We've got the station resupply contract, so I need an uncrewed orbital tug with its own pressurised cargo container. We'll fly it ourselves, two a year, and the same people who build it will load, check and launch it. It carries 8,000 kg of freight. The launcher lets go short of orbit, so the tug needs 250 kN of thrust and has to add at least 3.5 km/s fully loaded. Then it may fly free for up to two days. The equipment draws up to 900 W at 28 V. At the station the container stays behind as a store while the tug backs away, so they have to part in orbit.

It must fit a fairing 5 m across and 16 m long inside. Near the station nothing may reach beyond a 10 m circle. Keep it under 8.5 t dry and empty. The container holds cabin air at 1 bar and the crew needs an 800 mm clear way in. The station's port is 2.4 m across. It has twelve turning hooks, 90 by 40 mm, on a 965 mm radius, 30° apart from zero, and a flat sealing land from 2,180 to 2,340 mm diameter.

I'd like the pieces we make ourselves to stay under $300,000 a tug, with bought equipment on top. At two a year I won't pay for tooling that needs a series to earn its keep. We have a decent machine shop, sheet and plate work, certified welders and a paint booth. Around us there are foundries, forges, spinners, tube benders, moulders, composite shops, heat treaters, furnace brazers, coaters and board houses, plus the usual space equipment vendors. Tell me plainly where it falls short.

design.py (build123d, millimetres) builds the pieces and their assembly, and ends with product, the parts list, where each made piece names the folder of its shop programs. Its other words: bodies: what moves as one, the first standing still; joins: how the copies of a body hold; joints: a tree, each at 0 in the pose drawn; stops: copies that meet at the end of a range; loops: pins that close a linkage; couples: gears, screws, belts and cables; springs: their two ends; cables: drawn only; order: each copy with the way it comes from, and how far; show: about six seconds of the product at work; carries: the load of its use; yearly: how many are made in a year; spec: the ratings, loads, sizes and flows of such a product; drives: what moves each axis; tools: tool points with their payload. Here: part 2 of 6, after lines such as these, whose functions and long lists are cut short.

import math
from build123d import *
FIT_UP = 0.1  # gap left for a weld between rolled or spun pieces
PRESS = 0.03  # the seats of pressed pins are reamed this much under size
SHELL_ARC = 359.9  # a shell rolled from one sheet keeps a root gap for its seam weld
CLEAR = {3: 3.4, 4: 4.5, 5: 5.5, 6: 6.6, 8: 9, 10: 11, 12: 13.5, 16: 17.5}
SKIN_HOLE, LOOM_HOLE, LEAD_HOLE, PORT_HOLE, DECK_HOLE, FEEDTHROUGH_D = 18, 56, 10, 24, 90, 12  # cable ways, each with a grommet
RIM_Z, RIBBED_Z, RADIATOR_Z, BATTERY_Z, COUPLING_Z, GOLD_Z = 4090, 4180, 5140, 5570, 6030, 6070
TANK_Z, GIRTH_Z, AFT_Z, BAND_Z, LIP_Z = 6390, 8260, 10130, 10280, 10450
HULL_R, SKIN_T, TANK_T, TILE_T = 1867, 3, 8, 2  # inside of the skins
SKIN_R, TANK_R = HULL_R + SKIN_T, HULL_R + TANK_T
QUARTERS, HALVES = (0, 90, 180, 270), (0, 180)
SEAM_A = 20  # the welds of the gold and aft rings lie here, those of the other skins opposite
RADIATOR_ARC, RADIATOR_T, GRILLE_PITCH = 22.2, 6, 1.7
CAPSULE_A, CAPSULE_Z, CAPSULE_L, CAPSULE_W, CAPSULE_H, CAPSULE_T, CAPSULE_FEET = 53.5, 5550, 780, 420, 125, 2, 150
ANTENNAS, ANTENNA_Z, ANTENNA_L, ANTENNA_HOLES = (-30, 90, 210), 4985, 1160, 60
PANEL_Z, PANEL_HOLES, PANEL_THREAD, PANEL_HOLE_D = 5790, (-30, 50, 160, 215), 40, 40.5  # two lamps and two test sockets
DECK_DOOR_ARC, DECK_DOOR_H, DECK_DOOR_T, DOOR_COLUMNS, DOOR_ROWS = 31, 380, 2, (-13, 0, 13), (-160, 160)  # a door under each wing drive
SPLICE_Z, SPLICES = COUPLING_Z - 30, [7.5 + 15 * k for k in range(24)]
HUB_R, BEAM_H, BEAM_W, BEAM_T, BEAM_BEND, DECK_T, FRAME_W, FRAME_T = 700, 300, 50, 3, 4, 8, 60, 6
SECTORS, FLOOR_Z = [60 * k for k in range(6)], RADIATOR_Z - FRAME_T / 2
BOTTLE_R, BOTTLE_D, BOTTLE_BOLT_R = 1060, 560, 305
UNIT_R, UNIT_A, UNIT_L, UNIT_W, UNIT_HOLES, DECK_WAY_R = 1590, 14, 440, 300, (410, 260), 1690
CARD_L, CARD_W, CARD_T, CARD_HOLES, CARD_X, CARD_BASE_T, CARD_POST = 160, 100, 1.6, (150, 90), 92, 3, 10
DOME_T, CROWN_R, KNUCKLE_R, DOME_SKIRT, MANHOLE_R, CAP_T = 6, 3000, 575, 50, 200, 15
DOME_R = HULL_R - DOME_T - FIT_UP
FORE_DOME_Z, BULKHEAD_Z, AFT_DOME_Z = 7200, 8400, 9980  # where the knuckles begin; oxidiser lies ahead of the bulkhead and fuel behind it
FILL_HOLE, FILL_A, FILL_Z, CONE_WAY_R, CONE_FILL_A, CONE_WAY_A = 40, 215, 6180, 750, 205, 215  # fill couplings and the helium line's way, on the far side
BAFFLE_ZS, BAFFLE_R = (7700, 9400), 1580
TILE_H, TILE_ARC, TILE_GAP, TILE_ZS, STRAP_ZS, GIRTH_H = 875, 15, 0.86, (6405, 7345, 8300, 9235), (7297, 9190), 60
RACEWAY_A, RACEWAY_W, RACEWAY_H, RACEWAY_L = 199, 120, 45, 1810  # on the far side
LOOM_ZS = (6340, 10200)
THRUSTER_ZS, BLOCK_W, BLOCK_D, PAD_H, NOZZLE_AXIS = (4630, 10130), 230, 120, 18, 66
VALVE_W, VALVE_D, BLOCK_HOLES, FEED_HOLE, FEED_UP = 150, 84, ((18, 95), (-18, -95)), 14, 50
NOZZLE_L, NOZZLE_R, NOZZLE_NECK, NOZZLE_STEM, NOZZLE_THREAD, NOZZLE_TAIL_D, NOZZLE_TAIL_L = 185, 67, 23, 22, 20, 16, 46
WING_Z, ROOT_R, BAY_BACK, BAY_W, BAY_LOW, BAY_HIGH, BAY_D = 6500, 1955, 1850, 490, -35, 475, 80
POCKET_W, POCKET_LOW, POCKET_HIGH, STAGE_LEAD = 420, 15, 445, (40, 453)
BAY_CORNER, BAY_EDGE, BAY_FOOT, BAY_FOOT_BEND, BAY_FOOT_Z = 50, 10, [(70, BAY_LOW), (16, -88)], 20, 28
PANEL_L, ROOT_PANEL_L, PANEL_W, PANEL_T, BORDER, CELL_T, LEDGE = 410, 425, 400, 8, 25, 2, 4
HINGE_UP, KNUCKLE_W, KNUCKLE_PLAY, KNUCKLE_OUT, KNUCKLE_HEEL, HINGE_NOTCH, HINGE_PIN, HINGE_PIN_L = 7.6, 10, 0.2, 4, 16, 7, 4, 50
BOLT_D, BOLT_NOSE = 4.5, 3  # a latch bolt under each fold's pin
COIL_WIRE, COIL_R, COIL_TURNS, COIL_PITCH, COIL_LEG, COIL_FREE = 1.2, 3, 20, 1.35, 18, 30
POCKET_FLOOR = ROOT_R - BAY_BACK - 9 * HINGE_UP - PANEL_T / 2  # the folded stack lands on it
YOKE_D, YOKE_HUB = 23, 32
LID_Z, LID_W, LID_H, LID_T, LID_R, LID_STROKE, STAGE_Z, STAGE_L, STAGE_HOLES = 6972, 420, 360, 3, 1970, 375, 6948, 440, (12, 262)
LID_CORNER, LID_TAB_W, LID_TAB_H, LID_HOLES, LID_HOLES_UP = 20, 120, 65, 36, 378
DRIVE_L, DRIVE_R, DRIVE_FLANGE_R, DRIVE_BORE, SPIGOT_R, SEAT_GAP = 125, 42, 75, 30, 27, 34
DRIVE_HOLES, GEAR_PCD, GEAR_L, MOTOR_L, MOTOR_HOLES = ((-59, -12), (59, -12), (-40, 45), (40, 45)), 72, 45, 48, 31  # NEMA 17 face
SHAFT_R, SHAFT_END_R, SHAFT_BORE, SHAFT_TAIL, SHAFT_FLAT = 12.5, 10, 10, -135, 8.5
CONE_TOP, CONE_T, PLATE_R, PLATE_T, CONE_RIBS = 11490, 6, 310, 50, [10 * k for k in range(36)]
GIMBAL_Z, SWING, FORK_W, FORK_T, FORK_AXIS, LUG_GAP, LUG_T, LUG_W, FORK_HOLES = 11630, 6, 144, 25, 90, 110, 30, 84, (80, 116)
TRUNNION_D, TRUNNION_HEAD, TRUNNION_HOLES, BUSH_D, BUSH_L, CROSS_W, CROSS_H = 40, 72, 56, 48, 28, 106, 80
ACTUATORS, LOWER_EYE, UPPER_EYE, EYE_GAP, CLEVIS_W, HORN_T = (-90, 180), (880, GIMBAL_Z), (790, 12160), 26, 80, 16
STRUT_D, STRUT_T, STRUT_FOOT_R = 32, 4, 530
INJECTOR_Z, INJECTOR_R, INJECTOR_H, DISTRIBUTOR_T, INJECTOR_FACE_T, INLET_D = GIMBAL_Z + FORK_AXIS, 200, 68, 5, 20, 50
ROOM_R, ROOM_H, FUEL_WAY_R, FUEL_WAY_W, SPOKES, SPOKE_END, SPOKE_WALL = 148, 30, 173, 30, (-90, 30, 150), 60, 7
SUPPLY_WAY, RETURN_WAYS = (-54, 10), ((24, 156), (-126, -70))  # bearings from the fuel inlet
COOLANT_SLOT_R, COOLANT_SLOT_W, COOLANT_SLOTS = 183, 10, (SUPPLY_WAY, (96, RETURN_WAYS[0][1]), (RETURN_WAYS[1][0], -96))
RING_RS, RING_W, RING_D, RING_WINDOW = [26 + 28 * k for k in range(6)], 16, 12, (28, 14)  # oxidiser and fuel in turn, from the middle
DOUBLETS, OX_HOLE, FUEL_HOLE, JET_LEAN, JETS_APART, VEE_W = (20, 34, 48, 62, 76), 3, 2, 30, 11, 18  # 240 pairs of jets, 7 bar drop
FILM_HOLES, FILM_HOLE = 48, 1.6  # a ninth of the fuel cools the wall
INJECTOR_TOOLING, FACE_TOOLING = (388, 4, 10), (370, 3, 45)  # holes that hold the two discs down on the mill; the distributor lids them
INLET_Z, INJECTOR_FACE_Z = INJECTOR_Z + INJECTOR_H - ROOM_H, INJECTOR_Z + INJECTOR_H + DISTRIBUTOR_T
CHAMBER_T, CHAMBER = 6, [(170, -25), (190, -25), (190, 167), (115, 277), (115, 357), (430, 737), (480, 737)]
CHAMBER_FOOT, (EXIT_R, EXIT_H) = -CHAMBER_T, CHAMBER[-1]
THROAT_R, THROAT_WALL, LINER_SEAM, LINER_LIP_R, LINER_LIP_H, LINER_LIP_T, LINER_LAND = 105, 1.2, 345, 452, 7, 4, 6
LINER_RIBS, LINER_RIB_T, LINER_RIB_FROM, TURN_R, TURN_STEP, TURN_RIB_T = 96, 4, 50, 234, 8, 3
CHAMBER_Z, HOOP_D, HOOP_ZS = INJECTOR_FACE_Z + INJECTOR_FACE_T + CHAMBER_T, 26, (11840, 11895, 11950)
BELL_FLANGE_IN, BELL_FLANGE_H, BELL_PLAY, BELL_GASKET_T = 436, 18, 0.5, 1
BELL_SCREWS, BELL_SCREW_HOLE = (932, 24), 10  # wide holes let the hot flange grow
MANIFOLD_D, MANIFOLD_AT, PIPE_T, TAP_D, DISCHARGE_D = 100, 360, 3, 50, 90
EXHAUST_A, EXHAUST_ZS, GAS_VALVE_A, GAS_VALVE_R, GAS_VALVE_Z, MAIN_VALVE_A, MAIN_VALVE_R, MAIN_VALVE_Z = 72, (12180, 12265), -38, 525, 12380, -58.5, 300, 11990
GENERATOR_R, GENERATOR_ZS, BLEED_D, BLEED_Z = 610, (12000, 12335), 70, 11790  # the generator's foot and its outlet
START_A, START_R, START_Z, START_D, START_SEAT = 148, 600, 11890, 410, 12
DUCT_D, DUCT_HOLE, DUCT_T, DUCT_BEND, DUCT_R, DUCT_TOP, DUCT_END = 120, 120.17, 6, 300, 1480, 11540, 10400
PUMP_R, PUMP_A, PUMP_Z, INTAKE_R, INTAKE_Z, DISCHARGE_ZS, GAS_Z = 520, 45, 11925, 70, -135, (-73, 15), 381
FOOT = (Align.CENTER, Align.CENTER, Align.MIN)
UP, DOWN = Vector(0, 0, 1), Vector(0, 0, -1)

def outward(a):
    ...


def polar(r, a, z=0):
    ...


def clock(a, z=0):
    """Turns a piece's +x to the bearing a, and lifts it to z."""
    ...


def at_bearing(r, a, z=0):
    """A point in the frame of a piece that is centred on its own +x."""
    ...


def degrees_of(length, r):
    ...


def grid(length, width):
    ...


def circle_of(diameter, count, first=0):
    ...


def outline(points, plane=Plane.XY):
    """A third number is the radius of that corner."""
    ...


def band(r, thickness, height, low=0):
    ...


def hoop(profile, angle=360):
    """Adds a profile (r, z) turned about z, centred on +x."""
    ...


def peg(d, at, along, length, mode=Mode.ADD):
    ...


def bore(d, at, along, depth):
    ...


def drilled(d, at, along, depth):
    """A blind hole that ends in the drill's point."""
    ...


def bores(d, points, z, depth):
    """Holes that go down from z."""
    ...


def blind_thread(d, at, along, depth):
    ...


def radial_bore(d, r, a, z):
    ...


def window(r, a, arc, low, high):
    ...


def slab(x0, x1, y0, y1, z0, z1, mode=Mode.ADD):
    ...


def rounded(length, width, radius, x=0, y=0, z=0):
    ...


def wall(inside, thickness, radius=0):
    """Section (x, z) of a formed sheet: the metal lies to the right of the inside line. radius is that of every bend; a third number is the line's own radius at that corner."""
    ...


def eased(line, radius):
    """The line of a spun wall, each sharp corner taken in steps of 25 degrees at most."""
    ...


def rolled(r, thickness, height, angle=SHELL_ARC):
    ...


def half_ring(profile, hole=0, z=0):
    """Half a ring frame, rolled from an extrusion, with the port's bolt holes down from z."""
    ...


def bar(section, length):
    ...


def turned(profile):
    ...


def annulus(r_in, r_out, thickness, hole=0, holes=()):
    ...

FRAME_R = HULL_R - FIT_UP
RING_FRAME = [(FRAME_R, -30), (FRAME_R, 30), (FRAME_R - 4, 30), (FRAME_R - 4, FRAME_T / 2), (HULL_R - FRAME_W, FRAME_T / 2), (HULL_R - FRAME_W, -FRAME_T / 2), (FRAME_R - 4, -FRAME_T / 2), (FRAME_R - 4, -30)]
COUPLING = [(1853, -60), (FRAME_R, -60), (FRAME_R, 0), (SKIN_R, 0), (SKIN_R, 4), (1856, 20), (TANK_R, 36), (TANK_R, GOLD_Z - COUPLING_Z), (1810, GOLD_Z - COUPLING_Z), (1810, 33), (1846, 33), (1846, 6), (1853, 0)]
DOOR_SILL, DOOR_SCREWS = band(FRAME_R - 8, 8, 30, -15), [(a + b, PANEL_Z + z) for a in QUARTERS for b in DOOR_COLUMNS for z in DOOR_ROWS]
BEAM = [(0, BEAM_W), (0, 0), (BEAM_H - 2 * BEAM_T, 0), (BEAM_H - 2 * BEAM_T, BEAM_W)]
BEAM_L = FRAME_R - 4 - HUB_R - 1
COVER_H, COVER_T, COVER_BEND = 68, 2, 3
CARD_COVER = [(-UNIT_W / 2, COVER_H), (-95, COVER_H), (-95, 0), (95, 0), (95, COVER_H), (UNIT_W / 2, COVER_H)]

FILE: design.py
def make_radiator_skin():
    with BuildPart() as skin:
        hoop(band(HULL_R, SKIN_T, BATTERY_Z - RADIATOR_Z), SHELL_ARC)
        for a in QUARTERS:
            radial_bore(CLEAR[6], HULL_R, a + CAPSULE_A - SEAM_A, CAPSULE_Z - CAPSULE_FEET - RADIATOR_Z)
            radial_bore(SKIN_HOLE, HULL_R, a + CAPSULE_A - SEAM_A, CAPSULE_Z - CAPSULE_FEET / 2 - RADIATOR_Z)
    return skin.part


def make_battery_skin():
    with BuildPart() as skin:
        hoop(band(HULL_R, SKIN_T, COUPLING_Z - BATTERY_Z), SHELL_ARC)
        for a in QUARTERS:
            radial_bore(CLEAR[6], HULL_R, a + CAPSULE_A - SEAM_A, CAPSULE_Z + CAPSULE_FEET - BATTERY_Z)
            window(HULL_R, a - SEAM_A, DECK_DOOR_ARC - 7, *(PANEL_Z - BATTERY_Z + side * (DECK_DOOR_H / 2 - 55) for side in (-1, 1)))
        for a, z in DOOR_SCREWS:
            radial_bore(CLEAR[5], HULL_R, a - SEAM_A, z - BATTERY_Z)
        for a in SPLICES:
            radial_bore(CLEAR[8], HULL_R, a - SEAM_A, SPLICE_Z - BATTERY_Z)
    return skin.part


def make_ring_frame():
    return half_ring(RING_FRAME)


def make_radiator():
    return rolled(SKIN_R, RADIATOR_T, BATTERY_Z - RADIATOR_Z - 6, RADIATOR_ARC)


def grille(slots):
    height = BATTERY_Z - RADIATOR_Z - 6
    with BuildPart() as part:
        hoop(band(SKIN_R, RADIATOR_T, height), (slots + 0.5) * GRILLE_PITCH)
        for k in range(slots):
            window(SKIN_R, (k - (slots - 1) / 2) * GRILLE_PITCH, GRILLE_PITCH / 2, 20, height - 20)
    return part.part


def make_wide_grille():
    return grille(13)


def make_narrow_grille():
    return grille(3)


def make_door_sill():
    with BuildPart() as sill:
        hoop(DOOR_SILL, DECK_DOOR_ARC)
        for a in DOOR_COLUMNS:
            radial_bore(5, HULL_R, a, 0)
    return sill.part


def make_deck_door():
    with BuildPart() as door:
        hoop(band(SKIN_R, DECK_DOOR_T, DECK_DOOR_H, -DECK_DOOR_H / 2), DECK_DOOR_ARC)
        for a in DOOR_COLUMNS:
            for z in DOOR_ROWS:
                radial_bore(CLEAR[5], SKIN_R, a, z)
    return door.part


def lamp_holes():
    for x in PANEL_HOLES:
        radial_bore(PANEL_HOLE_D, SKIN_R, degrees_of(x, SKIN_R), 0)


def make_battery_door():
    with BuildPart() as door:
        add(make_deck_door())
        lamp_holes()
    return door.part


def make_status_panel():
    with BuildPart() as panel:
        hoop(band(SKIN_R + DECK_DOOR_T, RADIATOR_T, 200, -100), 15.5)
        lamp_holes()
    return panel.part


def make_status_lamp():
    return turned([(0, -45), (PANEL_THREAD / 2, -45), (PANEL_THREAD / 2, 0), (24, 0), (24, 4), (14, 11), (0, 13)])


def make_test_socket():
    return turned([(0, -45), (PANEL_THREAD / 2, -45), (PANEL_THREAD / 2, 0), (24, 0), (24, 10), (16, 10), (16, -10), (0, -10)])


def make_ring_nut():
    return annulus(PANEL_THREAD / 2, 25, 6)


def capsule_body(inset, low=-30):
    """The fairing's outside, or with the wall as inset its inside. It is folded from one sheet and welded at its four corners."""
    lean = 28
    grow = math.tan(math.radians(lean)) * -low - inset / math.cos(math.radians(lean))
    x, y = (CAPSULE_W - 14) / 2 + grow, CAPSULE_L / 2 + grow
    with BuildPart() as body:
        extrude(outline([(-x, -y), (x, -y), (x, y), (-x, y)], Plane.XY.offset(low)), CAPSULE_H - inset - low, taper=lean)
        fillet(body.faces().sort_by(Axis.Z)[-1].edges(), 5 - inset)
    return body.part


def make_capsule():
    with BuildPart() as fairing:
        add(capsule_body(0))
        add(capsule_body(CAPSULE_T, -31), mode=Mode.SUBTRACT)
        bore(2 * SKIN_R + 0.2, (0, -CAPSULE_L, -SKIN_R), (0, 1, 0), 2 * CAPSULE_L)
    return fairing.part


def make_capsule_tank():
    with BuildPart() as tank:
        with BuildSketch(Plane.XY.offset(62)):
            SlotOverall(520, 100, rotation=90)
            split(bisect_by=Plane.YZ)
        revolve(axis=Axis((0, 0, 62), (0, 1, 0)))
        for y in (-CAPSULE_FEET, CAPSULE_FEET):
            peg(24, (0, y, 0), UP, 30)
            bore(6, (0, y, 0), UP, 16)
    return tank.part


def make_antenna():
    with BuildPart() as antenna:
        with BuildSketch():
            SlotOverall(250, 150, rotation=90)
        extrude(amount=92)
        fillet(antenna.faces().sort_by(Axis.Z)[-1].edges(), 20)
        peg(32, (0, -ANTENNA_L / 2, 62), (0, 1, 0), ANTENNA_L)
        for side in (-1, 1):
            peg(46, (0, side * ANTENNA_L / 2, 62), (0, -side, 0), 45)
            bore(6, (0, side * ANTENNA_HOLES, 0), UP, 16)
    return antenna.part


def make_hub():
    return rolled(HUB_R - SKIN_T, SKIN_T, BEAM_H)


def make_radial_beam():
    with BuildPart() as beam:
        extrude(wall(BEAM, BEAM_T, BEAM_BEND), BEAM_L / 2, both=True)
        bores(150, [(BEAM_H / 2 - BEAM_T, 270 * (k - 1.5)) for k in range(4)], 1, BEAM_T + 2)
    return beam.part


def make_deck_sector():
    with BuildPart() as deck:
        hoop(band(HUB_R - SKIN_T, HULL_R - FRAME_W - FIT_UP - HUB_R + SKIN_T, DECK_T), 59.9)
        bores(BOTTLE_D + 4, [(BOTTLE_R, 0)], DECK_T, DECK_T)
        bores(8, [(BOTTLE_R + x, y) for x, y in circle_of(2 * BOTTLE_BOLT_R, 3, 60)], DECK_T, DECK_T)
        bores(6, [tuple((Rot(0, 0, side * UNIT_A) * Pos(UNIT_R + y, x)).position)[:2] for side in (-1, 1) for x, y in grid(*UNIT_HOLES)], DECK_T, DECK_T)
        bores(DECK_HOLE, [(DECK_WAY_R, 0)], DECK_T, DECK_T)
    return deck.part


def make_bottle():
    with BuildPart() as bottle:
        hoop([(round(BOTTLE_D / 2 * math.sin(math.radians(a))), round(BOTTLE_D / 2 * math.cos(math.radians(a)))) for a in range(0, 181, 18)])  # a sphere
        Cylinder(BOTTLE_BOLT_R + 18, 10, align=FOOT)
        peg(40, (0, 0, 0), UP, BOTTLE_D / 2 + 50)
        bores(CLEAR[8], circle_of(2 * BOTTLE_BOLT_R, 3, 60), 10, 10)
    return bottle.part


def unit_box(height):
    """A bought box on the deck's standard footprint, with a row of sockets towards the hub."""
    with BuildPart() as box:
        extrude(rounded(UNIT_L, UNIT_W, 12), CARD_BASE_T)
        extrude(rounded(UNIT_L - 64, UNIT_W - 20, 12), height)
        for x in (-120, -40, 40, 120):
            peg(36, (x, 0, 60), (0, 1, 0), UNIT_W / 2 + 10)
        bores(CLEAR[6], grid(*UNIT_HOLES), CARD_BASE_T, CARD_BASE_T)
    return box.part


def card_posts():
    return [(side * CARD_X + x, y) for side in (-1, 1) for x, y in grid(*CARD_HOLES)]


def make_card_tray():
    with BuildPart() as tray:
        extrude(rounded(UNIT_L, UNIT_W, 12), CARD_BASE_T)
        bores(CLEAR[6], grid(*UNIT_HOLES), CARD_BASE_T, CARD_BASE_T)
        bores(4.2, card_posts(), CARD_BASE_T, CARD_BASE_T)
    return tray.part


def make_card_cover():
    with BuildPart() as cover:
        extrude(wall(CARD_COVER, COVER_T, COVER_BEND), UNIT_L / 2, both=True)
        bores(CLEAR[6], grid(*UNIT_HOLES[::-1]), COVER_H, 2)
    return cover.part


def card():
    with BuildPart() as board:
        extrude(rounded(CARD_L, CARD_W, 2), CARD_T)
        bores(3.2, grid(*CARD_HOLES), CARD_T, CARD_T)
    return board.part


def make_wing_card():
    return card()


def make_valve_card():
    return card()


def make_coupling_ring():
    with BuildPart() as ring:
        hoop(COUPLING, 180)
        for a in SPLICES[:len(SPLICES) // 2]:
            radial_bore(8, HULL_R, a - 90, SPLICE_Z - COUPLING_Z)
    return ring.part


# ---------------------------------------------------------------- attitude thrusters

PAD = [(-10, 0), (10, 0), (25, 10), (25, PAD_H), (-25, PAD_H), (-25, 10)]
NOZZLE_OUT = [(NOZZLE_THREAD / 2 - 1.5, -NOZZLE_STEM), (NOZZLE_THREAD / 2, 1.5 - NOZZLE_STEM), (NOZZLE_THREAD / 2, -5), (8, -5), (8, 0), (NOZZLE_NECK - 1, 0), (NOZZLE_NECK, 1), (NOZZLE_NECK, 35),
              (NOZZLE_R, NOZZLE_L - 14), (NOZZLE_R, NOZZLE_L)]
NOZZLE_IN = [(NOZZLE_R - 2, NOZZLE_L), (NOZZLE_R - 5, NOZZLE_L - 14), (22, 52), (17, 52), (17, 45), (5, 45), (5, -NOZZLE_TAIL_L)]
NOZZLE_TAIL = [(NOZZLE_TAIL_D / 2 - 1, -NOZZLE_TAIL_L), (NOZZLE_TAIL_D / 2, 1 - NOZZLE_TAIL_L), (NOZZLE_TAIL_D / 2, -NOZZLE_STEM)]  # enters the seal in the valve module
NOZZLE_PLACES = [Pos(0, 0, BLOCK_D), *(Rot(0, 0, turn) * Pos(BLOCK_W / 2, 0, NOZZLE_AXIS) * Rot(0, 90, 0) for turn in QUARTERS)]


def make_thruster_pad():
    with BuildPart() as pad:
        extrude(outline(PAD, Plane.XZ), BLOCK_W / 2, both=True)
        bores(8, BLOCK_HOLES, PAD_H, PAD_H)
        bores(FEED_HOLE, [(0, FEED_UP)], PAD_H, PAD_H)
    return pad.part


def make_thruster_block():
    with BuildPart() as block:
        extrude(rounded(BLOCK_W, BLOCK_W, 18), BLOCK_D)
        extrude(rounded(VALVE_W, VALVE_W, 12), VALVE_D, mode=Mode.SUBTRACT)
        bores(CLEAR[8], BLOCK_HOLES, BLOCK_D, BLOCK_D)
        bores(15, BLOCK_HOLES, BLOCK_D, 14)
        for port in map(Plane, NOZZLE_PLACES):
            bore(NOZZLE_THREAD, port.origin, -port.z_dir, (BLOCK_W - VALVE_W) / 2 + 1)
    return block.part


def make_nozzle():
    return turned(NOZZLE_TAIL + NOZZLE_OUT + NOZZLE_IN)


def make_thruster_valves():
    with BuildPart() as valves:
        extrude(rounded(VALVE_W - 0.2, VALVE_W - 0.2, 13), VALVE_D - 0.1)
        for port in map(Plane, NOZZLE_PLACES):
            bore(NOZZLE_TAIL_D + 0.2, port.origin, -port.z_dir, NOZZLE_TAIL_L + 1)
    return valves.part


# ---------------------------------------------------------------- tank

AFT_LIP = [(TANK_R, 0), (1720, 130), (1660, 130), (1660, 124), (1718, 124), (TANK_R - 9, 0)]
GIRTH = band(TANK_R, 10, GIRTH_H, -GIRTH_H / 2)
TILE_R = TANK_R + TILE_T
RACEWAY = [(-RACEWAY_W / 2, RACEWAY_H), (-RACEWAY_W / 2, 0), (RACEWAY_W / 2, 0), (RACEWAY_W / 2, RACEWAY_H)]
CROWN_CENTRE = math.sqrt((CROWN_R - KNUCKLE_R) ** 2 - (DOME_R - KNUCKLE_R) ** 2)  # behind the plane where the knuckle begins


def dome_line():
    """The inside from the manhole to the skirt, crown downward; crown and knuckle are spun as a run of cones."""
    blend = math.asin((DOME_R - KNUCKLE_R) / (CROWN_R - KNUCKLE_R))
    first = math.asin(MANHOLE_R / CROWN_R)
    crown = [(CROWN_R * math.sin(a), CROWN_R * math.cos(a) - CROWN_CENTRE) for a in (first + (blend - first) * k / 10 for k in range(10))]
    knuckle = [(DOME_R - KNUCKLE_R + KNUCKLE_R * math.sin(a), KNUCKLE_R * math.cos(a)) for a in (blend + (math.pi / 2 - blend) * k / 8 for k in range(8))]
    rim = crown[0][1]
    return [(MANHOLE_R, -round(rim)), *((round(r), -round(z)) for r, z in [(MANHOLE_R + 40, rim), *crown[1:], *knuckle]), (DOME_R, 0), (DOME_R, DOME_SKIRT)]


def dome_rise(r, out=0):
    """Height of the crown above the knuckle's beginning, on the inside or that far outside it."""
    (r0, z0), (r1, z1) = next(pair for pair in zip(dome_line(), dome_line()[1:]) if r <= pair[1][0])
    slope = (z1 - z0) / (r1 - r0)
    return out * math.hypot(1, slope) - z0 - slope * (r - r0)


def dome(outlets=()):
    with BuildPart() as part:
        revolve(wall(dome_line(), DOME_T, 0), Axis.Z)
        if outlets:
            bores(DUCT_HOLE, [(side * DUCT_R, 0) for side in outlets], 80 - dome_rise(DUCT_R), 160)
    return part.part


def make_fore_dome():
    return dome()


def make_bulkhead():
    return dome([-1])


def make_aft_dome():
    return dome([1, -1])


def make_dome_cap():
    return turned(band(0, MANHOLE_R + 15, CAP_T))


def make_valve_cap():
    return annulus(15, MANHOLE_R + 15, CAP_T)


def make_fill_valve():
    return turned([(0, 0), (50, 0), (50, 12), (36, 12), (36, 110), (20, 110), (20, 140), (0, 140)])


def make_fill_coupling():
    return turned([(0, -60), (FILL_HOLE / 2 - 0.05, -60), (FILL_HOLE / 2 - 0.05, 0), (35, 0), (35, 6), (24, 6), (24, 14), (0, 14)])


def make_gold_ring():
    with BuildPart() as ring:
        hoop(band(HULL_R, TANK_T, TANK_Z - GOLD_Z), SHELL_ARC)
        radial_bore(LOOM_HOLE, HULL_R, RACEWAY_A - SEAM_A - 180, LOOM_ZS[0] - GOLD_Z)
        radial_bore(FILL_HOLE, HULL_R, FILL_A - SEAM_A - 180, FILL_Z - GOLD_Z)
    return ring.part


def make_fore_barrel():
    """The wing bay's window is cut square to the sheet, so it widens outward."""
    width, height, middle = BAY_W + 2 * FIT_UP, BAY_HIGH - BAY_LOW + 2 * FIT_UP, WING_Z + (BAY_HIGH + BAY_LOW) / 2 - TANK_Z
    with BuildPart() as barrel:
        hoop(band(HULL_R, TANK_T, GIRTH_Z - TANK_Z), 90)
        for x in (BAY_BACK - 10, TANK_R + 10):
            with BuildSketch(Plane.YZ.offset(x)):
                with Locations((0, middle)):
                    RectangleRounded(width * x / math.sqrt(HULL_R ** 2 - width ** 2 / 4), height, BAY_CORNER)
        loft(ruled=True, mode=Mode.SUBTRACT)
    return barrel.part


def make_aft_barrel():
    return rolled(HULL_R, TANK_T, AFT_Z - GIRTH_Z, 90)


def make_aft_ring():
    with BuildPart() as ring:
        hoop(band(HULL_R, TANK_T, BAND_Z - AFT_Z), SHELL_ARC)
        for a in SECTORS:
            radial_bore(SKIN_HOLE, HULL_R, a - SEAM_A - 180, THRUSTER_ZS[1] + FEED_UP - AFT_Z)
        radial_bore(LOOM_HOLE, HULL_R, RACEWAY_A - SEAM_A - 180, LOOM_ZS[1] - AFT_Z)
    return ring.part


def make_aft_band():
    return rolled(HULL_R, TANK_T, LIP_Z - BAND_Z)


def make_aft_lip():
    return half_ring(AFT_LIP)


def make_baffle():
    with BuildPart() as baffle:
        hoop(band(BAFFLE_R, FRAME_R - BAFFLE_R, 3), 89.9)
        bores(90, [tuple(at_bearing((BAFFLE_R + HULL_R) / 2, 15 * (k - 2.5)))[:2] for k in range(6)], 3, 3)
    return baffle.part


def make_tile():
    return rolled(TANK_R, TILE_T, TILE_H, TILE_ARC - TILE_GAP)


WING_TILE_Z = WING_Z + BAY_HIGH + 10


def make_wing_tile():
    with BuildPart() as tile:
        hoop(band(TANK_R, TILE_T, TILE_ZS[0] + TILE_H - WING_TILE_Z), TILE_ARC - TILE_GAP)
        radial_bore(50, TANK_R, 0, STAGE_Z + STAGE_HOLES[1] - WING_TILE_Z)
    return tile.part


def make_sill_tile():
    return rolled(TANK_R, TILE_T, WING_Z + BAY_LOW - 10 - TILE_ZS[0], TILE_ARC - TILE_GAP)


def make_seam_strap():
    return rolled(TANK_R, TILE_T, 30, 89.9)


def make_girth_band():
    return half_ring(GIRTH)


def make_large_patch():
    return rolled(TILE_R, TILE_T, 100, degrees_of(100, TILE_R))


def make_small_patch():
    return rolled(TILE_R, TILE_T, 45, degrees_of(45, TILE_R))


def make_raceway():
    with BuildPart() as cover:
        extrude(wall(RACEWAY, COVER_T, COVER_BEND), RACEWAY_L / 2, both=True)
    return cover.part

# ---------------------------------------------------------------- wings

OUTER_KNUCKLE = (PANEL_W / 2 - KNUCKLE_W, PANEL_W / 2)
INNER_KNUCKLE = (OUTER_KNUCKLE[0] - KNUCKLE_PLAY - KNUCKLE_W, OUTER_KNUCKLE[0] - KNUCKLE_PLAY)
KNUCKLE_TOP = 2 * HINGE_UP - PANEL_T / 2  # its heel lands on the next frame when the fold is shut
WINDOW_L, WINDOW_W = PANEL_L - 2 * BORDER, PANEL_W - 2 * BORDER
COIL_L = COIL_TURNS * COIL_PITCH


def hinge_edge(x, way, side):
    """Two knuckles, and notches for the mate's, on the edge at x; way is +1 on the outboard edge, whose knuckles hold the pins and the latch bolt."""
    for hand in (-1, 1):
        own = OUTER_KNUCKLE if way > 0 else INNER_KNUCKLE
        notch = (INNER_KNUCKLE[0] - 1, OUTER_KNUCKLE[0]) if way > 0 else (INNER_KNUCKLE[1], PANEL_W / 2 + 6)
        extrude(rounded(2 * HINGE_NOTCH, notch[1] - notch[0], 2.5, x, hand * sum(notch) / 2), PANEL_T, both=True, mode=Mode.SUBTRACT)
        slab(x - way * KNUCKLE_HEEL, x + way * KNUCKLE_OUT, hand * own[0], hand * own[1], -side * PANEL_T / 2, side * KNUCKLE_TOP)
        bore(HINGE_PIN + (0.1 if way < 0 else -PRESS), (x, hand * own[0], side * HINGE_UP), (0, hand, 0), KNUCKLE_W)
    if way > 0:
        bore(BOLT_D, (x, -side * OUTER_KNUCKLE[1], 0), (0, side, 0), KNUCKLE_W)
    else:
        drilled(BOLT_NOSE + 0.1, Vector(x, -side * INNER_KNUCKLE[1], 0), Vector(0, side, 0), 4)


def frame(length, outboard):
    """A panel frame; outboard is the face, +1 or -1, on which the next panel folds, or 0 at the tip."""
    middle = length - PANEL_L / 2
    with BuildPart() as part:
        slab(0, length, -PANEL_W / 2, PANEL_W / 2, -PANEL_T / 2, PANEL_T / 2)
        extrude(rounded(WINDOW_L, WINDOW_W, 10, middle), PANEL_T, both=True, mode=Mode.SUBTRACT)
        extrude(rounded(WINDOW_L + 2 * LEDGE, WINDOW_W + 2 * LEDGE, 10, middle, z=-CELL_T / 2), PANEL_T, mode=Mode.SUBTRACT)
        hinge_edge(0, -1, 1)
        if outboard:
            hinge_edge(length, 1, outboard)
    return part.part


def make_root_frame():
    with BuildPart() as root:
        add(frame(ROOT_PANEL_L, 1))
        extrude(rounded(36, 24, 10.5), PANEL_T, both=True, mode=Mode.SUBTRACT)  # the harness leaves the shaft here
    return root.part


def make_panel_frame():
    return frame(PANEL_L, -1)


def make_tip_frame():
    return frame(PANEL_L, 0)


def make_cell_laminate():
    with BuildPart() as cells:
        extrude(rounded(WINDOW_L + 2 * LEDGE - 0.6, WINDOW_W + 2 * LEDGE - 0.6, 10), CELL_T / 2, both=True)
    return cells.part


def make_fold_spring():
    with BuildPart() as spring:
        peg(2 * COIL_R + COIL_WIRE + 0.04, (0, COIL_WIRE / 2, 0), (0, -1, 0), COIL_L + COIL_WIRE)
        bore(2 * COIL_R - COIL_WIRE - 0.04, (0, COIL_WIRE, 0), (0, -1, 0), 2 * COIL_L)
        peg(COIL_WIRE, (0, -0.02, -COIL_R), (-1, 0, 0), COIL_LEG)
        peg(COIL_WIRE, (0, 0.02 - COIL_L, -COIL_R), (1, 0, 0), COIL_LEG)
    return spring.part


def make_latch_bolt():
    """Its nose springs 3 into the next frame's knuckle when the fold is straight, and holds 10 N m."""
    return turned(band(0, BOLT_D / 2 - 0.02, KNUCKLE_W))


def make_yoke():
    with BuildPart() as yoke:
        slab(-YOKE_D, 0, -PANEL_W / 2, PANEL_W / 2, -PANEL_T / 2, PANEL_T / 2)
        slab(-YOKE_D, -1, -22, 22, -YOKE_HUB / 2, YOKE_HUB / 2)
        hinge_edge(0, 1, 1)
        bore(2 * SHAFT_END_R, (0, 0, 0), (-1, 0, 0), YOKE_D)
        bore(5, (-YOKE_D / 2, 0, 0), DOWN, YOKE_HUB)
    return yoke.part


def bay_outline():
    """A rounded square that runs out in a pointed foot under the wing's root."""
    side = [(*point, BAY_FOOT_BEND) for point in BAY_FOOT[::-1]] + [(BAY_W / 2, y, BAY_CORNER) for y in (BAY_LOW, BAY_HIGH)]
    return outline(side + [(-x, y, radius) for x, y, radius in side[::-1]])


def make_wing_bay():
    """The folded wing lies in the pocket; the drive is screwed to the back of the sill, and the foot stands over the tiles."""
    high, middle = BAY_HIGH - BAY_LOW, (BAY_HIGH + BAY_LOW) / 2
    with BuildPart() as bay:
        extrude(bay_outline(), BAY_D, dir=UP)
        fillet(bay.faces().sort_by(Axis.Z)[-1].edges(), BAY_EDGE)
        slab(-BAY_W / 4, BAY_W / 4, BAY_LOW, BAY_FOOT[1][1], 0, BAY_FOOT_Z, Mode.SUBTRACT)
        extrude(rounded(POCKET_W, POCKET_HIGH - POCKET_LOW, 12, 0, (POCKET_HIGH + POCKET_LOW) / 2, POCKET_FLOOR), BAY_D, mode=Mode.SUBTRACT)
        extrude(rounded(BAY_W - 30, high - 140, BAY_CORNER - 15, 0, middle + 55), POCKET_FLOOR - 5, mode=Mode.SUBTRACT)
        bores(2 * SHAFT_R + 1, [(0, 0)], BAY_D, BAY_D)
        bore(2 * SPIGOT_R, (0, 0, 0), UP, 10)
        for x, y in DRIVE_HOLES:
            blind_thread(6, (x, y, 0), UP, 14)
        blind_thread(6, (0, STAGE_Z + STAGE_HOLES[0] - WING_Z, BAY_D), DOWN, 14)
        bores(LEAD_HOLE, [STAGE_LEAD], BAY_D, BAY_D)
    return bay.part


def make_lid():
    side = [(LID_W / 2, 0, LID_CORNER), (LID_W / 2, LID_H, LID_CORNER), (LID_TAB_W / 2, LID_H, LID_CORNER)]
    with BuildPart() as lid:
        extrude(outline([*side, (0, LID_H + LID_TAB_H, LID_CORNER), *((-x, y, radius) for x, y, radius in side[::-1])]), LID_T, dir=UP)
        bores(CLEAR[5], [(x, LID_HOLES_UP) for x in (-LID_HOLES / 2, LID_HOLES / 2)], LID_T, LID_T)
    return lid.part


STAGE_R = BAY_BACK + BAY_D


def make_lid_stage():
    with BuildPart() as stage:
        slab(-22, 22, 0, STAGE_L, 0, 14)
        slab(-12, 12, 0, STAGE_L, 14, 20)
        slab(-16, 16, 0, STAGE_L, 20, 26)
        slab(-21, 21, STAGE_L - 130, STAGE_L - 10, -42, 0)
        slab(-16, 16, STAGE_L - 2, STAGE_L, 14, 20)
        slab(-16, 16, 0, 2, 14, 20)
        bores(CLEAR[6], [(0, y) for y in STAGE_HOLES], 26, 26)
        bores(11, [(0, y) for y in STAGE_HOLES], 26, 18)
    return stage.part


def make_lid_carriage():
    top = LID_R - STAGE_R
    with BuildPart() as carriage:
        slab(-28, 28, -20, 20, 14.1, top)
        slab(-12.1, 12.1, -20, 20, 14, 20, Mode.SUBTRACT)
        slab(-16.1, 16.1, -20, 20, 19.9, 26.1, Mode.SUBTRACT)
        bores(5, circle_of(LID_HOLES, 2), top, 10)
    return carriage.part


def make_stage_post():
    with BuildPart() as post:
        Cylinder(22, STAGE_R - TANK_R, align=FOOT)
        blind_thread(6, (0, 0, STAGE_R - TANK_R), DOWN, 14)
    return post.part


WING_BEARING = (25, 32, 47, 12)  # 6005: bore, inner ring, outside, width
FRONT_SEAT = 3 - WING_BEARING[3]
REAR_SEAT = FRONT_SEAT - SEAT_GAP - WING_BEARING[3]
SEAT_R = WING_BEARING[2] / 2 - 0.01  # N7
DRIVE_OUT = [(DRIVE_R - 1, -DRIVE_L), (DRIVE_R, 1 - DRIVE_L), (DRIVE_R, -10), (DRIVE_FLANGE_R, -10), (DRIVE_FLANGE_R, 0), (SPIGOT_R - 0.02, 0), (SPIGOT_R - 0.02, 2.5), (SPIGOT_R - 0.5, 3)]
DRIVE_IN = [(SEAT_R + 0.5, 3), (SEAT_R, 2.5), (SEAT_R, FRONT_SEAT), (SEAT_R - 2.5, FRONT_SEAT), (SEAT_R - 2.5, FRONT_SEAT - SEAT_GAP), (SEAT_R, FRONT_SEAT - SEAT_GAP), (SEAT_R, REAR_SEAT + 0.5),
            (SEAT_R + 0.5, REAR_SEAT), (DRIVE_BORE, REAR_SEAT), (DRIVE_BORE, 1 - DRIVE_L), (DRIVE_BORE + 1, -DRIVE_L)]
SHAFT_NOSE = ROOT_R - BAY_BACK - 1
SHAFT_NECK, NUT_END = SHAFT_NOSE - YOKE_D + 1, REAR_SEAT - 14
WING_SHAFT = [(SHAFT_END_R - 0.5, SHAFT_TAIL), (SHAFT_END_R, SHAFT_TAIL + 0.5), (SHAFT_END_R, NUT_END), (11, NUT_END), (12, NUT_END + 1), (12, REAR_SEAT - 2), (11, REAR_SEAT - 2), (11, REAR_SEAT + 1),
              (SHAFT_R - 0.5, REAR_SEAT + 1), (SHAFT_R, REAR_SEAT + 1.5), (SHAFT_R, 3), (15.5, 3), (15.5, 9), (SHAFT_R, 9), (SHAFT_R, SHAFT_NECK), (SHAFT_END_R, SHAFT_NECK),
              (SHAFT_END_R, SHAFT_NOSE - 0.5), (SHAFT_END_R - 0.5, SHAFT_NOSE)]
SLIP_Z, SLIP_L, ENCODER_Z, WIRE_EXIT = -104, 30, -114, -89


def make_drive_housing():
    with BuildPart() as housing:
        hoop(DRIVE_OUT + DRIVE_IN)
        bores(CLEAR[6], DRIVE_HOLES, 0, 10)
        for x, y in circle_of(GEAR_PCD, 4, 45):
            blind_thread(4, (x, y, -DRIVE_L), UP, 12)
        for z in (WIRE_EXIT, ENCODER_Z + 4):
            bore(LEAD_HOLE, (0, 0, z), (0, -1, 0), DRIVE_R)  # leads of the slip ring and the encoder
    return housing.part


def make_wing_shaft():
    with BuildPart() as shaft:
        hoop(WING_SHAFT + [(SHAFT_BORE / 2, SHAFT_NOSE), (SHAFT_BORE / 2, SHAFT_TAIL)])
        slab(SHAFT_FLAT, 20, -20, 20, SHAFT_TAIL, SHAFT_TAIL + 18, Mode.SUBTRACT)
        bore(6, (0, 0, WIRE_EXIT), (1, 0, 0), 20)
        bore(5.1, (0, 0, ROOT_R - BAY_BACK - YOKE_D / 2), (1, 0, 0), 20)  # the yoke's screw stands in it
    return shaft.part


def flatted_socket(d, flat, z, depth):
    with BuildSketch(Plane.XY.offset(z)) as socket:
        Circle(d / 2)
        with Locations((flat, 0)):
            Rectangle(d, d, align=(Align.MIN, Align.CENTER), mode=Mode.SUBTRACT)
    extrude(socket.sketch, depth, mode=Mode.SUBTRACT)


def make_reducer_case():
    """Circular spline and case; z = 0 is its face towards the wing."""
    with BuildPart() as case:
        hoop([(DRIVE_BORE - 0.02, 4), (DRIVE_BORE - 0.02, 0), (DRIVE_R, 0), (DRIVE_R, -GEAR_L), (11, -GEAR_L), (11, 8 - GEAR_L), (24, 8 - GEAR_L), (24, 4)])
        bores(CLEAR[4], circle_of(GEAR_PCD, 4, 45), 0, GEAR_L)
        bores(3, grid(MOTOR_HOLES, MOTOR_HOLES), 8 - GEAR_L, 8)
    return case.part


def make_flexspline():
    with BuildPart() as cup:
        hoop([(0, 7), (18, 7), (18, 3), (23.9, 3), (23.9, 10 - GEAR_L), (22.9, 10 - GEAR_L), (22.9, -14), (0, -14)])
        flatted_socket(2 * SHAFT_END_R + 0.04, SHAFT_FLAT + 0.02, SHAFT_TAIL + DRIVE_L, 20)
    return cup.part


def make_wave_generator():
    with BuildPart() as plug:
        hoop([(0, -20), (10, -20), (10, -24), (22.8, -24), (22.8, 11 - GEAR_L), (0, 11 - GEAR_L)])
        flatted_socket(5, 2, -GEAR_L, GEAR_L)
    return plug.part


def make_wing_motor():
    with BuildPart() as motor:
        extrude(rounded(42, 42, 4), -MOTOR_L)
        peg(21.96, (0, 0, 0), UP, 2)
        bores(5.1, [(0, 0)], 2, MOTOR_L - 2)
        bores(22.2, [(0, 0)], -8, MOTOR_L - 18)
        bores(CLEAR[3], grid(MOTOR_HOLES, MOTOR_HOLES), 0, MOTOR_L)
    return motor.part


def make_wing_rotor():
    with BuildPart() as rotor:
        peg(5, (0, 0, 5 - MOTOR_L), UP, MOTOR_L + 19)
        peg(22, (0, 0, 10.1 - MOTOR_L), UP, MOTOR_L - 18.2)
        slab(2, 5, -5, 5, 6, 30, Mode.SUBTRACT)
    return rotor.part


def make_slip_rotor():
    return annulus(SHAFT_END_R + 0.02, 18, SLIP_L)


def make_slip_stator():
    return annulus(18.1, DRIVE_BORE - 0.02, SLIP_L)


def make_encoder_ring():
    return annulus(SHAFT_END_R + 0.02, 20, 8)


def make_encoder_head():
    return annulus(20.4, DRIVE_BORE - 0.02, 8)


# ---------------------------------------------------------------- thrust structure and gimbal

CONE_LINE = CONE_TOP + PLATE_R - 10  # r + z along the cone's outside
CONE_FOOT = next(r / 10 for r in range(9000, 13000) if CONE_LINE - CONE_T * math.sqrt(2) - r / 10 < AFT_DOME_Z + dome_rise(r / 10, DOME_T) + 0.2)
CONE_KNEE = CONE_LINE - CONE_T * math.sqrt(2) - (CONE_TOP - CONE_T)
THRUST_CONE = [(220, 0), (CONE_KNEE, 0), (CONE_FOOT, CONE_FOOT - CONE_KNEE)]
THRUST_CONE_PLACE, CONE_FRAME_Z = Pos(0, 0, CONE_TOP - CONE_T) * Rot(180, 0, 0), CONE_LINE - STRUT_FOOT_R - 19
CONE_FRAME_R = CONE_LINE - (CONE_T + FIT_UP) * math.sqrt(2) - CONE_FRAME_Z
CONE_FRAME = [(480, 0), (CONE_FRAME_R, 0), (CONE_FRAME_R - 30, 30), (480, 30)]  # backs the cone under the struts' feet
CONE_WAYS = [Plane(polar(CONE_WAY_R, a, CONE_LINE - CONE_WAY_R), x_dir=outward(a + 90), z_dir=outward(a) + UP).location for a in (CONE_FILL_A, CONE_WAY_A)]
CONE_RIB = [(0, -10), (8, -10), (8, 10), (0, 10)]
TRUNNION_L = LUG_T + 2 + BUSH_L - 2
TRUNNION = [(0, -TRUNNION_L), (TRUNNION_D / 2 - 1, -TRUNNION_L), (TRUNNION_D / 2 - 0.02, 1 - TRUNNION_L), (TRUNNION_D / 2 - 0.02, 0), (TRUNNION_HEAD / 2, 0), (TRUNNION_HEAD / 2, 7.5), (TRUNNION_HEAD / 2 - 0.5, 8), (0, 8)]
BUSH_OUT = [(BUSH_D / 2 - 0.5, 2 - BUSH_L), (BUSH_D / 2 + 0.025, 3 - BUSH_L), (BUSH_D / 2 + 0.025, 0), (30, 0), (30, 1.9)]
BUSH_IN = [(TRUNNION_D / 2 + 0.5, 1.9), (TRUNNION_D / 2 + 0.02, 1.4), (TRUNNION_D / 2 + 0.02, 2 - BUSH_L)]
ACTUATOR_L = math.dist(LOWER_EYE, UPPER_EYE)
CLEVIS_IN, CLEVIS_LOW = -35, -75


def make_thrust_cone():
    with BuildPart() as cone:
        revolve(wall(eased(THRUST_CONE, 15), CONE_T, 0), Axis.Z)
        for d, way in zip((FILL_HOLE, SKIN_HOLE), CONE_WAYS):
            seat = Plane(THRUST_CONE_PLACE.inverse() * way).offset(10)
            bore(d, seat.origin, -seat.z_dir, 25)
    return cone.part


def make_cone_frame():
    return turned(CONE_FRAME)


def make_cone_rib():
    return bar(CONE_RIB, 640)


def make_thrust_plate():
    return annulus(0, PLATE_R, PLATE_T, 16, grid(*FORK_HOLES[::-1]))


def make_gimbal_fork():
    """Its pins lie along x."""
    with BuildPart() as fork:
        extrude(rounded(LUG_GAP + 2 * LUG_T, FORK_W, 16), FORK_T)
        slab(-LUG_GAP / 2 - LUG_T, LUG_GAP / 2 + LUG_T, -LUG_W / 2, LUG_W / 2, FORK_T, FORK_AXIS + 34)
        with BuildSketch(Plane.XZ):
            with Locations((0, FORK_T + FORK_AXIS)):
                RectangleRounded(LUG_GAP, 2 * FORK_AXIS, 11)
        extrude(amount=LUG_W / 2, both=True, mode=Mode.SUBTRACT)
        for side in (-1, 1):
            for d, y in ((TRUNNION_D, 0), (6, -TRUNNION_HOLES / 2), (6, TRUNNION_HOLES / 2)):
                bore(d, (side * LUG_GAP / 2, y, FORK_AXIS), (side, 0, 0), LUG_T)
        bores(CLEAR[16], grid(*FORK_HOLES), FORK_T, FORK_T)
    return fork.part


def make_gimbal_cross():
    with BuildPart() as cross:
        extrude(rounded(CROSS_W, CROSS_W, 14), CROSS_H / 2, both=True)
        for a in QUARTERS[:2]:
            bore(BUSH_D, polar(CROSS_W / 2, a), -outward(a), CROSS_W)
    return cross.part


def make_trunnion():
    with BuildPart() as pin:
        hoop(TRUNNION)
        bores(CLEAR[6], circle_of(TRUNNION_HOLES, 2), 8, 8)
    return pin.part


def make_gimbal_bush():
    return turned(BUSH_OUT + BUSH_IN)


def make_clevis():
    """Drawn about its bolt: x outward, z up."""
    with BuildPart() as clevis:
        slab(CLEVIS_IN, 30, -CLEVIS_W / 2, CLEVIS_W / 2, CLEVIS_LOW, 24)
        slab(CLEVIS_IN, 30, -EYE_GAP / 2, EYE_GAP / 2, -28, 24, Mode.SUBTRACT)
        bore(12.2, (0, -CLEVIS_W / 2, 0), (0, 1, 0), CLEVIS_W)
    return clevis.part


def strut_ends(side):
    """Both ends of an outrigger strut, each with the normal of the face that it stands on; side 0 is the lower one."""
    r, z = LOWER_EYE
    if side:
        return (Vector(r + CLEVIS_IN, 21 * side, z - 52), Vector(1, 0, 0)), (at_bearing(PLATE_R + 0.1, 35 * side, CONE_TOP + PLATE_T / 2), at_bearing(1, 35 * side))
    return (Vector(r - 4, 0, z + CLEVIS_LOW), UP), (Vector(STRUT_FOOT_R, 0, CONE_LINE + 0.1 - STRUT_FOOT_R), Vector(1, 0, 1).normalized())


def strut_frame(side):
    (start, _), (end, _) = strut_ends(side)
    return Plane(start, z_dir=end - start)


def strut(side):
    own = strut_frame(side)
    cuts = [Plane(own.to_local_coords(p), z_dir=own.to_local_coords(own.origin + n)) for p, n in strut_ends(side)]
    with BuildPart() as tube:
        hoop(band(STRUT_D / 2 - STRUT_T, STRUT_T, cuts[1].origin.Z + 100, -50))
        split(bisect_by=cuts[0], keep=Keep.BOTTOM)
        split(bisect_by=cuts[1], keep=Keep.TOP)
    return tube.part


def make_left_strut():
    return strut(-1)


def make_right_strut():
    return strut(1)


def make_lower_strut():
    return strut(0)


def rod_eye(z):
    peg(44, (0, -9, z), (0, 1, 0), 18)
    with Locations((0, 0, z)):
        Sphere(15.03, mode=Mode.SUBTRACT)


def make_actuator_case():
    with BuildPart() as case:
        hoop([(0, 18), (8, 18), (8, 40), (28, 48), (28, 360), (11.05, 360), (11.05, 66), (0, 66)])
        peg(22, (-62, 0, 200), (1, 0, 0), 40)
        peg(22, (62, 0, 200), (-1, 0, 0), 40)
        rod_eye(0)
    return case.part


def make_actuator_rod():
    with BuildPart() as rod:
        hoop([(0, 170), (11, 170), (11, ACTUATOR_L - 42), (8, ACTUATOR_L - 38), (8, ACTUATOR_L - 18), (0, ACTUATOR_L - 18)])
        rod_eye(ACTUATOR_L)
    return rod.part


def make_eye_ball():
    with BuildPart() as ball:
        Sphere(15)
        Cylinder(8.5, EYE_GAP)
        Box(40, 40, EYE_GAP, mode=Mode.INTERSECT)
        Cylinder(6.05, EYE_GAP, mode=Mode.SUBTRACT)
    return ball.part


def make_horn():
    """In the plane of its actuator: x is the radius, y the height above the gimbal."""
    r, z = UPPER_EYE[0], UPPER_EYE[1] - GIMBAL_Z
    throat, foot = CHAMBER[3][0] + CHAMBER_T - 0.65, INJECTOR_R - 0.4
    low, high = (CHAMBER_Z + CHAMBER[k][1] + up - GIMBAL_Z for k, up in ((3, 15), (4, -15)))
    with BuildPart() as horn:
        extrude(outline([(foot, 98), (500, 170), (r + 22, z - 16), (r + 22, z + 22), (throat, high), (throat, low), (r - 90, z - 28), (474, 218), (foot, 148)]), HORN_T)
        bores(12.2, [(r, z)], HORN_T, HORN_T)
    return horn.part


# ---------------------------------------------------------------- engine

NOZZLE_WAY = Vector(CHAMBER[5][0] - CHAMBER[4][0], 0, CHAMBER[5][1] - CHAMBER[4][1]).normalized()
MANIFOLD_R = MANIFOLD_AT + NOZZLE_WAY.Z * (CHAMBER_T + MANIFOLD_D / 2 + 0.1)
MANIFOLD_Z = CHAMBER_Z + CHAMBER[4][1] + (MANIFOLD_AT - CHAMBER[4][0]) * NOZZLE_WAY.Z / NOZZLE_WAY.X - NOZZLE_WAY.X * (CHAMBER_T + MANIFOLD_D / 2 + 0.1)
MANIFOLD_AS = [(GAS_VALVE_A + MAIN_VALVE_A) / 2 + 45 + turn for turn in (0, 180, 270, 90)]  # the middles of its quarters; one weld lies between the two near taps
TAP_A = GAS_VALVE_A - MANIFOLD_AS[0]
HOOP_R = CHAMBER[1][0] + CHAMBER_T + HOOP_D / 2 + FIT_UP
PUMP = polar(PUMP_R, PUMP_A)
GAS_VALVE, MAIN_VALVE = polar(GAS_VALVE_R, GAS_VALVE_A, GAS_VALVE_Z), polar(MAIN_VALVE_R, MAIN_VALVE_A, MAIN_VALVE_Z)


def from_pump(z, corner, start):
    """Where a pipe that heads from the pump's axis for the corner begins, inside the pump's wall."""
    axis = PUMP + UP * z
    return axis + (corner - axis).normalized() * start


LOOP_WAY, LOOP_R, LOOP_RISE = outward(EXHAUST_A), 1.5 * MANIFOLD_D, EXHAUST_ZS[1] - EXHAUST_ZS[0]
LOOP_CORNER, LOOP_ACROSS = PUMP + UP * EXHAUST_ZS[0] + LOOP_WAY * 355, outward(EXHAUST_A + 90) * math.sqrt((2 * LOOP_R) ** 2 - LOOP_RISE ** 2) + UP * LOOP_RISE
EXHAUST = [from_pump(EXHAUST_ZS[0], LOOP_CORNER, 140), LOOP_CORNER, LOOP_CORNER + LOOP_ACROSS, LOOP_CORNER + LOOP_ACROSS - LOOP_WAY * 700]
MOUTH_R, MOUTH_ASIDE = CHAMBER[4][0] + (EXHAUST_ZS[1] - CHAMBER_Z - CHAMBER[4][1]) * NOZZLE_WAY.X / NOZZLE_WAY.Z, EXHAUST[-1].dot(outward(EXHAUST_A + 90))
MOUTH_A, MOUTH_DEPTH = EXHAUST_A + math.degrees(math.asin(MOUTH_ASIDE / MOUTH_R)), 9  # each exhaust ends within the liner's cooled boss
EXHAUST_MOUTH = Plane(polar(MOUTH_R, MOUTH_A, EXHAUST_ZS[1]) - EXHAUST[0], z_dir=polar(-NOZZLE_WAY.Z, MOUTH_A, NOZZLE_WAY.X)).offset(MOUTH_DEPTH)
GAS_STUB, FEED_STUB = Vector(0, 330, PUMP_Z + GAS_Z - GAS_VALVE_Z), Vector(0, 330, PUMP_Z + DISCHARGE_ZS[1] - MAIN_VALVE_Z)  # from each valve to its pipe's bend
GAS_CORNER, FEED_CORNER = (valve + (clock(a) * Pos(stub)).position for valve, a, stub in ((GAS_VALVE, GAS_VALVE_A, GAS_STUB), (MAIN_VALVE, MAIN_VALVE_A, FEED_STUB)))
GAS_PIPE = [from_pump(GAS_CORNER.Z, GAS_CORNER, 115), GAS_CORNER, GAS_VALVE + (GAS_CORNER - GAS_VALVE).normalized() * 85]
DISCHARGE = [from_pump(PUMP_Z + DISCHARGE_ZS[0], FEED_CORNER, 136), FEED_CORNER, MAIN_VALVE + (FEED_CORNER - MAIN_VALVE).normalized() * 65]
BLEED = [polar(MAIN_VALVE_R + 60, MAIN_VALVE_A, BLEED_Z), polar(GENERATOR_R, MAIN_VALVE_A, BLEED_Z), polar(GENERATOR_R, MAIN_VALVE_A, GENERATOR_ZS[0])]
DUCT = [(PUMP_R, 0, DUCT_TOP), (PUMP_R, 0, 11415), (990, 0, 10945), (DUCT_R, 0, 10805), (DUCT_R, 0, DUCT_END)]
PICK_UP = [(DUCT_R, 0, DUCT_END), (DUCT_R, 0, 9780), (200, 0, 10780)]
DOWNCOMER_Z = DUCT_END - AFT_DOME_Z + BULKHEAD_Z  # each tank is drained at its crown, where thrust gathers the liquid
INLETS = ((0, 26), (180, 76), (START_A - MAIN_VALVE_A, START_SEAT))  # bearing and depth: fuel, oxidiser, and the start bottle's blind seat
VEE_RS, VEE_D = [(inner + outer) / 2 for inner, outer in zip(RING_RS, RING_RS[1:])], VEE_W / 2 * math.tan(math.radians(JET_LEAN))
BETWEEN_SPOKES = [a + 60 + side * 18 for a in SPOKES for side in (-1, 1)]
RING_FEEDS = ([a + 60 for a in SPOKES], SPOKES, BETWEEN_SPOKES, SPOKES, BETWEEN_SPOKES, (-120, -75, 30, 90, 150))  # the bearings of each ring's windows
DIVIDER_A = MAIN_VALVE_A + 90  # the fuel rises in the half of the liners on its inlet's side
RIB_PLACES = [(clock(DIVIDER_A + turn + 360 * k / LINER_RIBS), abs(k)) for turn in HALVES for k in range(-LINER_RIBS // 4, LINER_RIBS // 4)]  # each with its rank, counted from the nearer divider
RIB_ENDS = [TURN_R + TURN_STEP * rank for rank in range(LINER_RIBS // 4 + 1)]
RIB_TIPS = [(r - FIT_UP, z) for r, z in eased(CHAMBER, 15) if z > CHAMBER_FOOT][:-1]
SEAM_TIP = (CHAMBER[4][0] - FIT_UP, LINER_SEAM)
CHAMBER_TIPS = [(RIB_TIPS[0][0], CHAMBER_FOOT), *(tip for tip in RIB_TIPS if tip[1] < LINER_SEAM), SEAM_TIP]
NOZZLE_TIPS = [SEAM_TIP, *(tip for tip in RIB_TIPS if tip[1] > LINER_SEAM), (LINER_LIP_R, EXIT_H), (LINER_LIP_R, EXIT_H + LINER_LIP_H)]
BELL_SEAT_R, BELL_SEAT_H = LINER_LIP_R + BELL_PLAY, LINER_LIP_H + BELL_GASKET_T
BELL_FLANGE_BORE = [(BELL_SEAT_R + 1, 0), (BELL_SEAT_R, 1), (BELL_SEAT_R, BELL_SEAT_H), (BELL_FLANGE_IN, BELL_SEAT_H), (BELL_FLANGE_IN, BELL_FLANGE_H)]


def spokes(width, reach):
    with BuildSketch() as sketch:
        with PolarLocations((SPOKE_END + reach) / 2, len(SPOKES), SPOKES[0]):
            SlotCenterToCenter(reach - SPOKE_END, width)
    return sketch.sketch


def arc_slots(r, width, arcs):
    with BuildSketch() as sketch:
        for start, end in arcs:
            SlotArc(Edge.make_circle(r, start_angle=start, end_angle=end), width)
    return sketch.sketch


def make_injector():
    """Fuel comes in from +x, into the way that supplies the liners, and comes back from them into two ways with three spokes;
    oxidiser comes in from -x, into the room between the spokes."""
    with BuildPart() as body:
        Cylinder(INJECTOR_R, INJECTOR_H, align=FOOT)
        with BuildSketch(Plane.XY.offset(INJECTOR_H)) as rooms:
            Circle(ROOM_R)
            add(spokes(FUEL_WAY_W + 2 * SPOKE_WALL, INJECTOR_R), mode=Mode.SUBTRACT)
            fillet(rooms.vertices().group_by(lambda corner: round(corner.center().length))[-1], 10)
            add(spokes(FUEL_WAY_W, FUEL_WAY_R - 5))
            add(arc_slots(FUEL_WAY_R, FUEL_WAY_W, (SUPPLY_WAY, *RETURN_WAYS)))
        extrude(amount=-ROOM_H, mode=Mode.SUBTRACT)
        for a, depth in INLETS:
            drilled(INLET_D, at_bearing(INJECTOR_R + 1, a, INLET_Z - INJECTOR_Z), -at_bearing(1, a), depth + 1)
        for x, y in grid(*FORK_HOLES):
            blind_thread(16, (Rot(0, 0, 90 - MAIN_VALVE_A) * Pos(x, y)).position, UP, 23)
        bores(CLEAR[5], circle_of(*INJECTOR_TOOLING), INJECTOR_H, INJECTOR_H)
    return body.part


def make_distributor():
    """Lids the injector's rooms; its windows open each ring channel of the face to one liquid only, and its slots pass the fuel to and from the liners."""
    with BuildPart() as plate:
        with BuildSketch():
            Circle(INJECTOR_R)
            for r, bearings in zip(RING_RS, RING_FEEDS):
                with Locations([Rot(0, 0, a) * Pos(r, 0) for a in bearings]):
                    SlotOverall(*RING_WINDOW, rotation=90, mode=Mode.SUBTRACT)
            add(arc_slots(COOLANT_SLOT_R, COOLANT_SLOT_W, COOLANT_SLOTS), mode=Mode.SUBTRACT)
        extrude(amount=DISTRIBUTOR_T)
    return plate.part


def make_injector_face():
    """Ring channels in its back, vee grooves in its face. The two flanks of a groove are drilled square, into an oxidiser and a fuel ring:
    each pair of jets meets at 60 degrees, 7.5 above the face, and breaks up into a mixed spray."""
    flank = INJECTOR_FACE_T - VEE_D * (1 - JETS_APART / VEE_W)
    with BuildPart() as face:
        Cylinder(INJECTOR_R, INJECTOR_FACE_T, align=FOOT)
        for r in RING_RS:
            revolve(outline(band(r - RING_W / 2, RING_W, RING_D), Plane.XZ), Axis.Z, mode=Mode.SUBTRACT)
        for r in VEE_RS:
            revolve(outline([(r - VEE_W / 2, INJECTOR_FACE_T), (r, INJECTOR_FACE_T - VEE_D), (r + VEE_W / 2, INJECTOR_FACE_T)], Plane.XZ), Axis.Z, mode=Mode.SUBTRACT)
        for d, ring in ((OX_HOLE, 0), (FUEL_HOLE, 1)):
            sides = [1 if (k + ring) % 2 else -1 for k in range(len(VEE_RS))]
            with Locations([Rot(0, 0, 360 * (n + 0.5) / count) * Pos(r + side * JETS_APART / 2, 0, flank) * Rot(0, -side * JET_LEAN, 0) for r, count, side in zip(VEE_RS, DOUBLETS, sides) for n in range(count)]):
                Cylinder(d / 2, INJECTOR_FACE_T, mode=Mode.SUBTRACT)
        bores(FILM_HOLE, circle_of(2 * RING_RS[-1], FILM_HOLES, 180 / FILM_HOLES), INJECTOR_FACE_T, INJECTOR_FACE_T)
        bores(CLEAR[5], circle_of(*FACE_TOOLING), INJECTOR_FACE_T, INJECTOR_FACE_T)
        extrude(arc_slots(COOLANT_SLOT_R, COOLANT_SLOT_W, COOLANT_SLOTS), INJECTOR_FACE_T, dir=UP, mode=Mode.SUBTRACT)
    return face.part


def exhaust_holes(d=MANIFOLD_D + 2 * FIT_UP):
    for turn in HALVES:
        end = (Rot(0, 0, turn) * Pos(EXHAUST[-1] - UP * CHAMBER_Z)).position
        bore(d, end - outward(EXHAUST_A + turn) * 20, outward(EXHAUST_A + turn), 200)


def make_chamber():
    """The jacket of both liners. The base that it is spun by is cut off."""
    with BuildPart() as chamber:
        revolve(wall(eased(CHAMBER, 15), CHAMBER_T, 0), Axis.Z)
        split(bisect_by=Plane.XY.offset(CHAMBER_FOOT))
        exhaust_holes()
        bores(BELL_SCREW_HOLE, circle_of(*BELL_SCREWS), EXIT_H, CHAMBER_T)
    return chamber.part
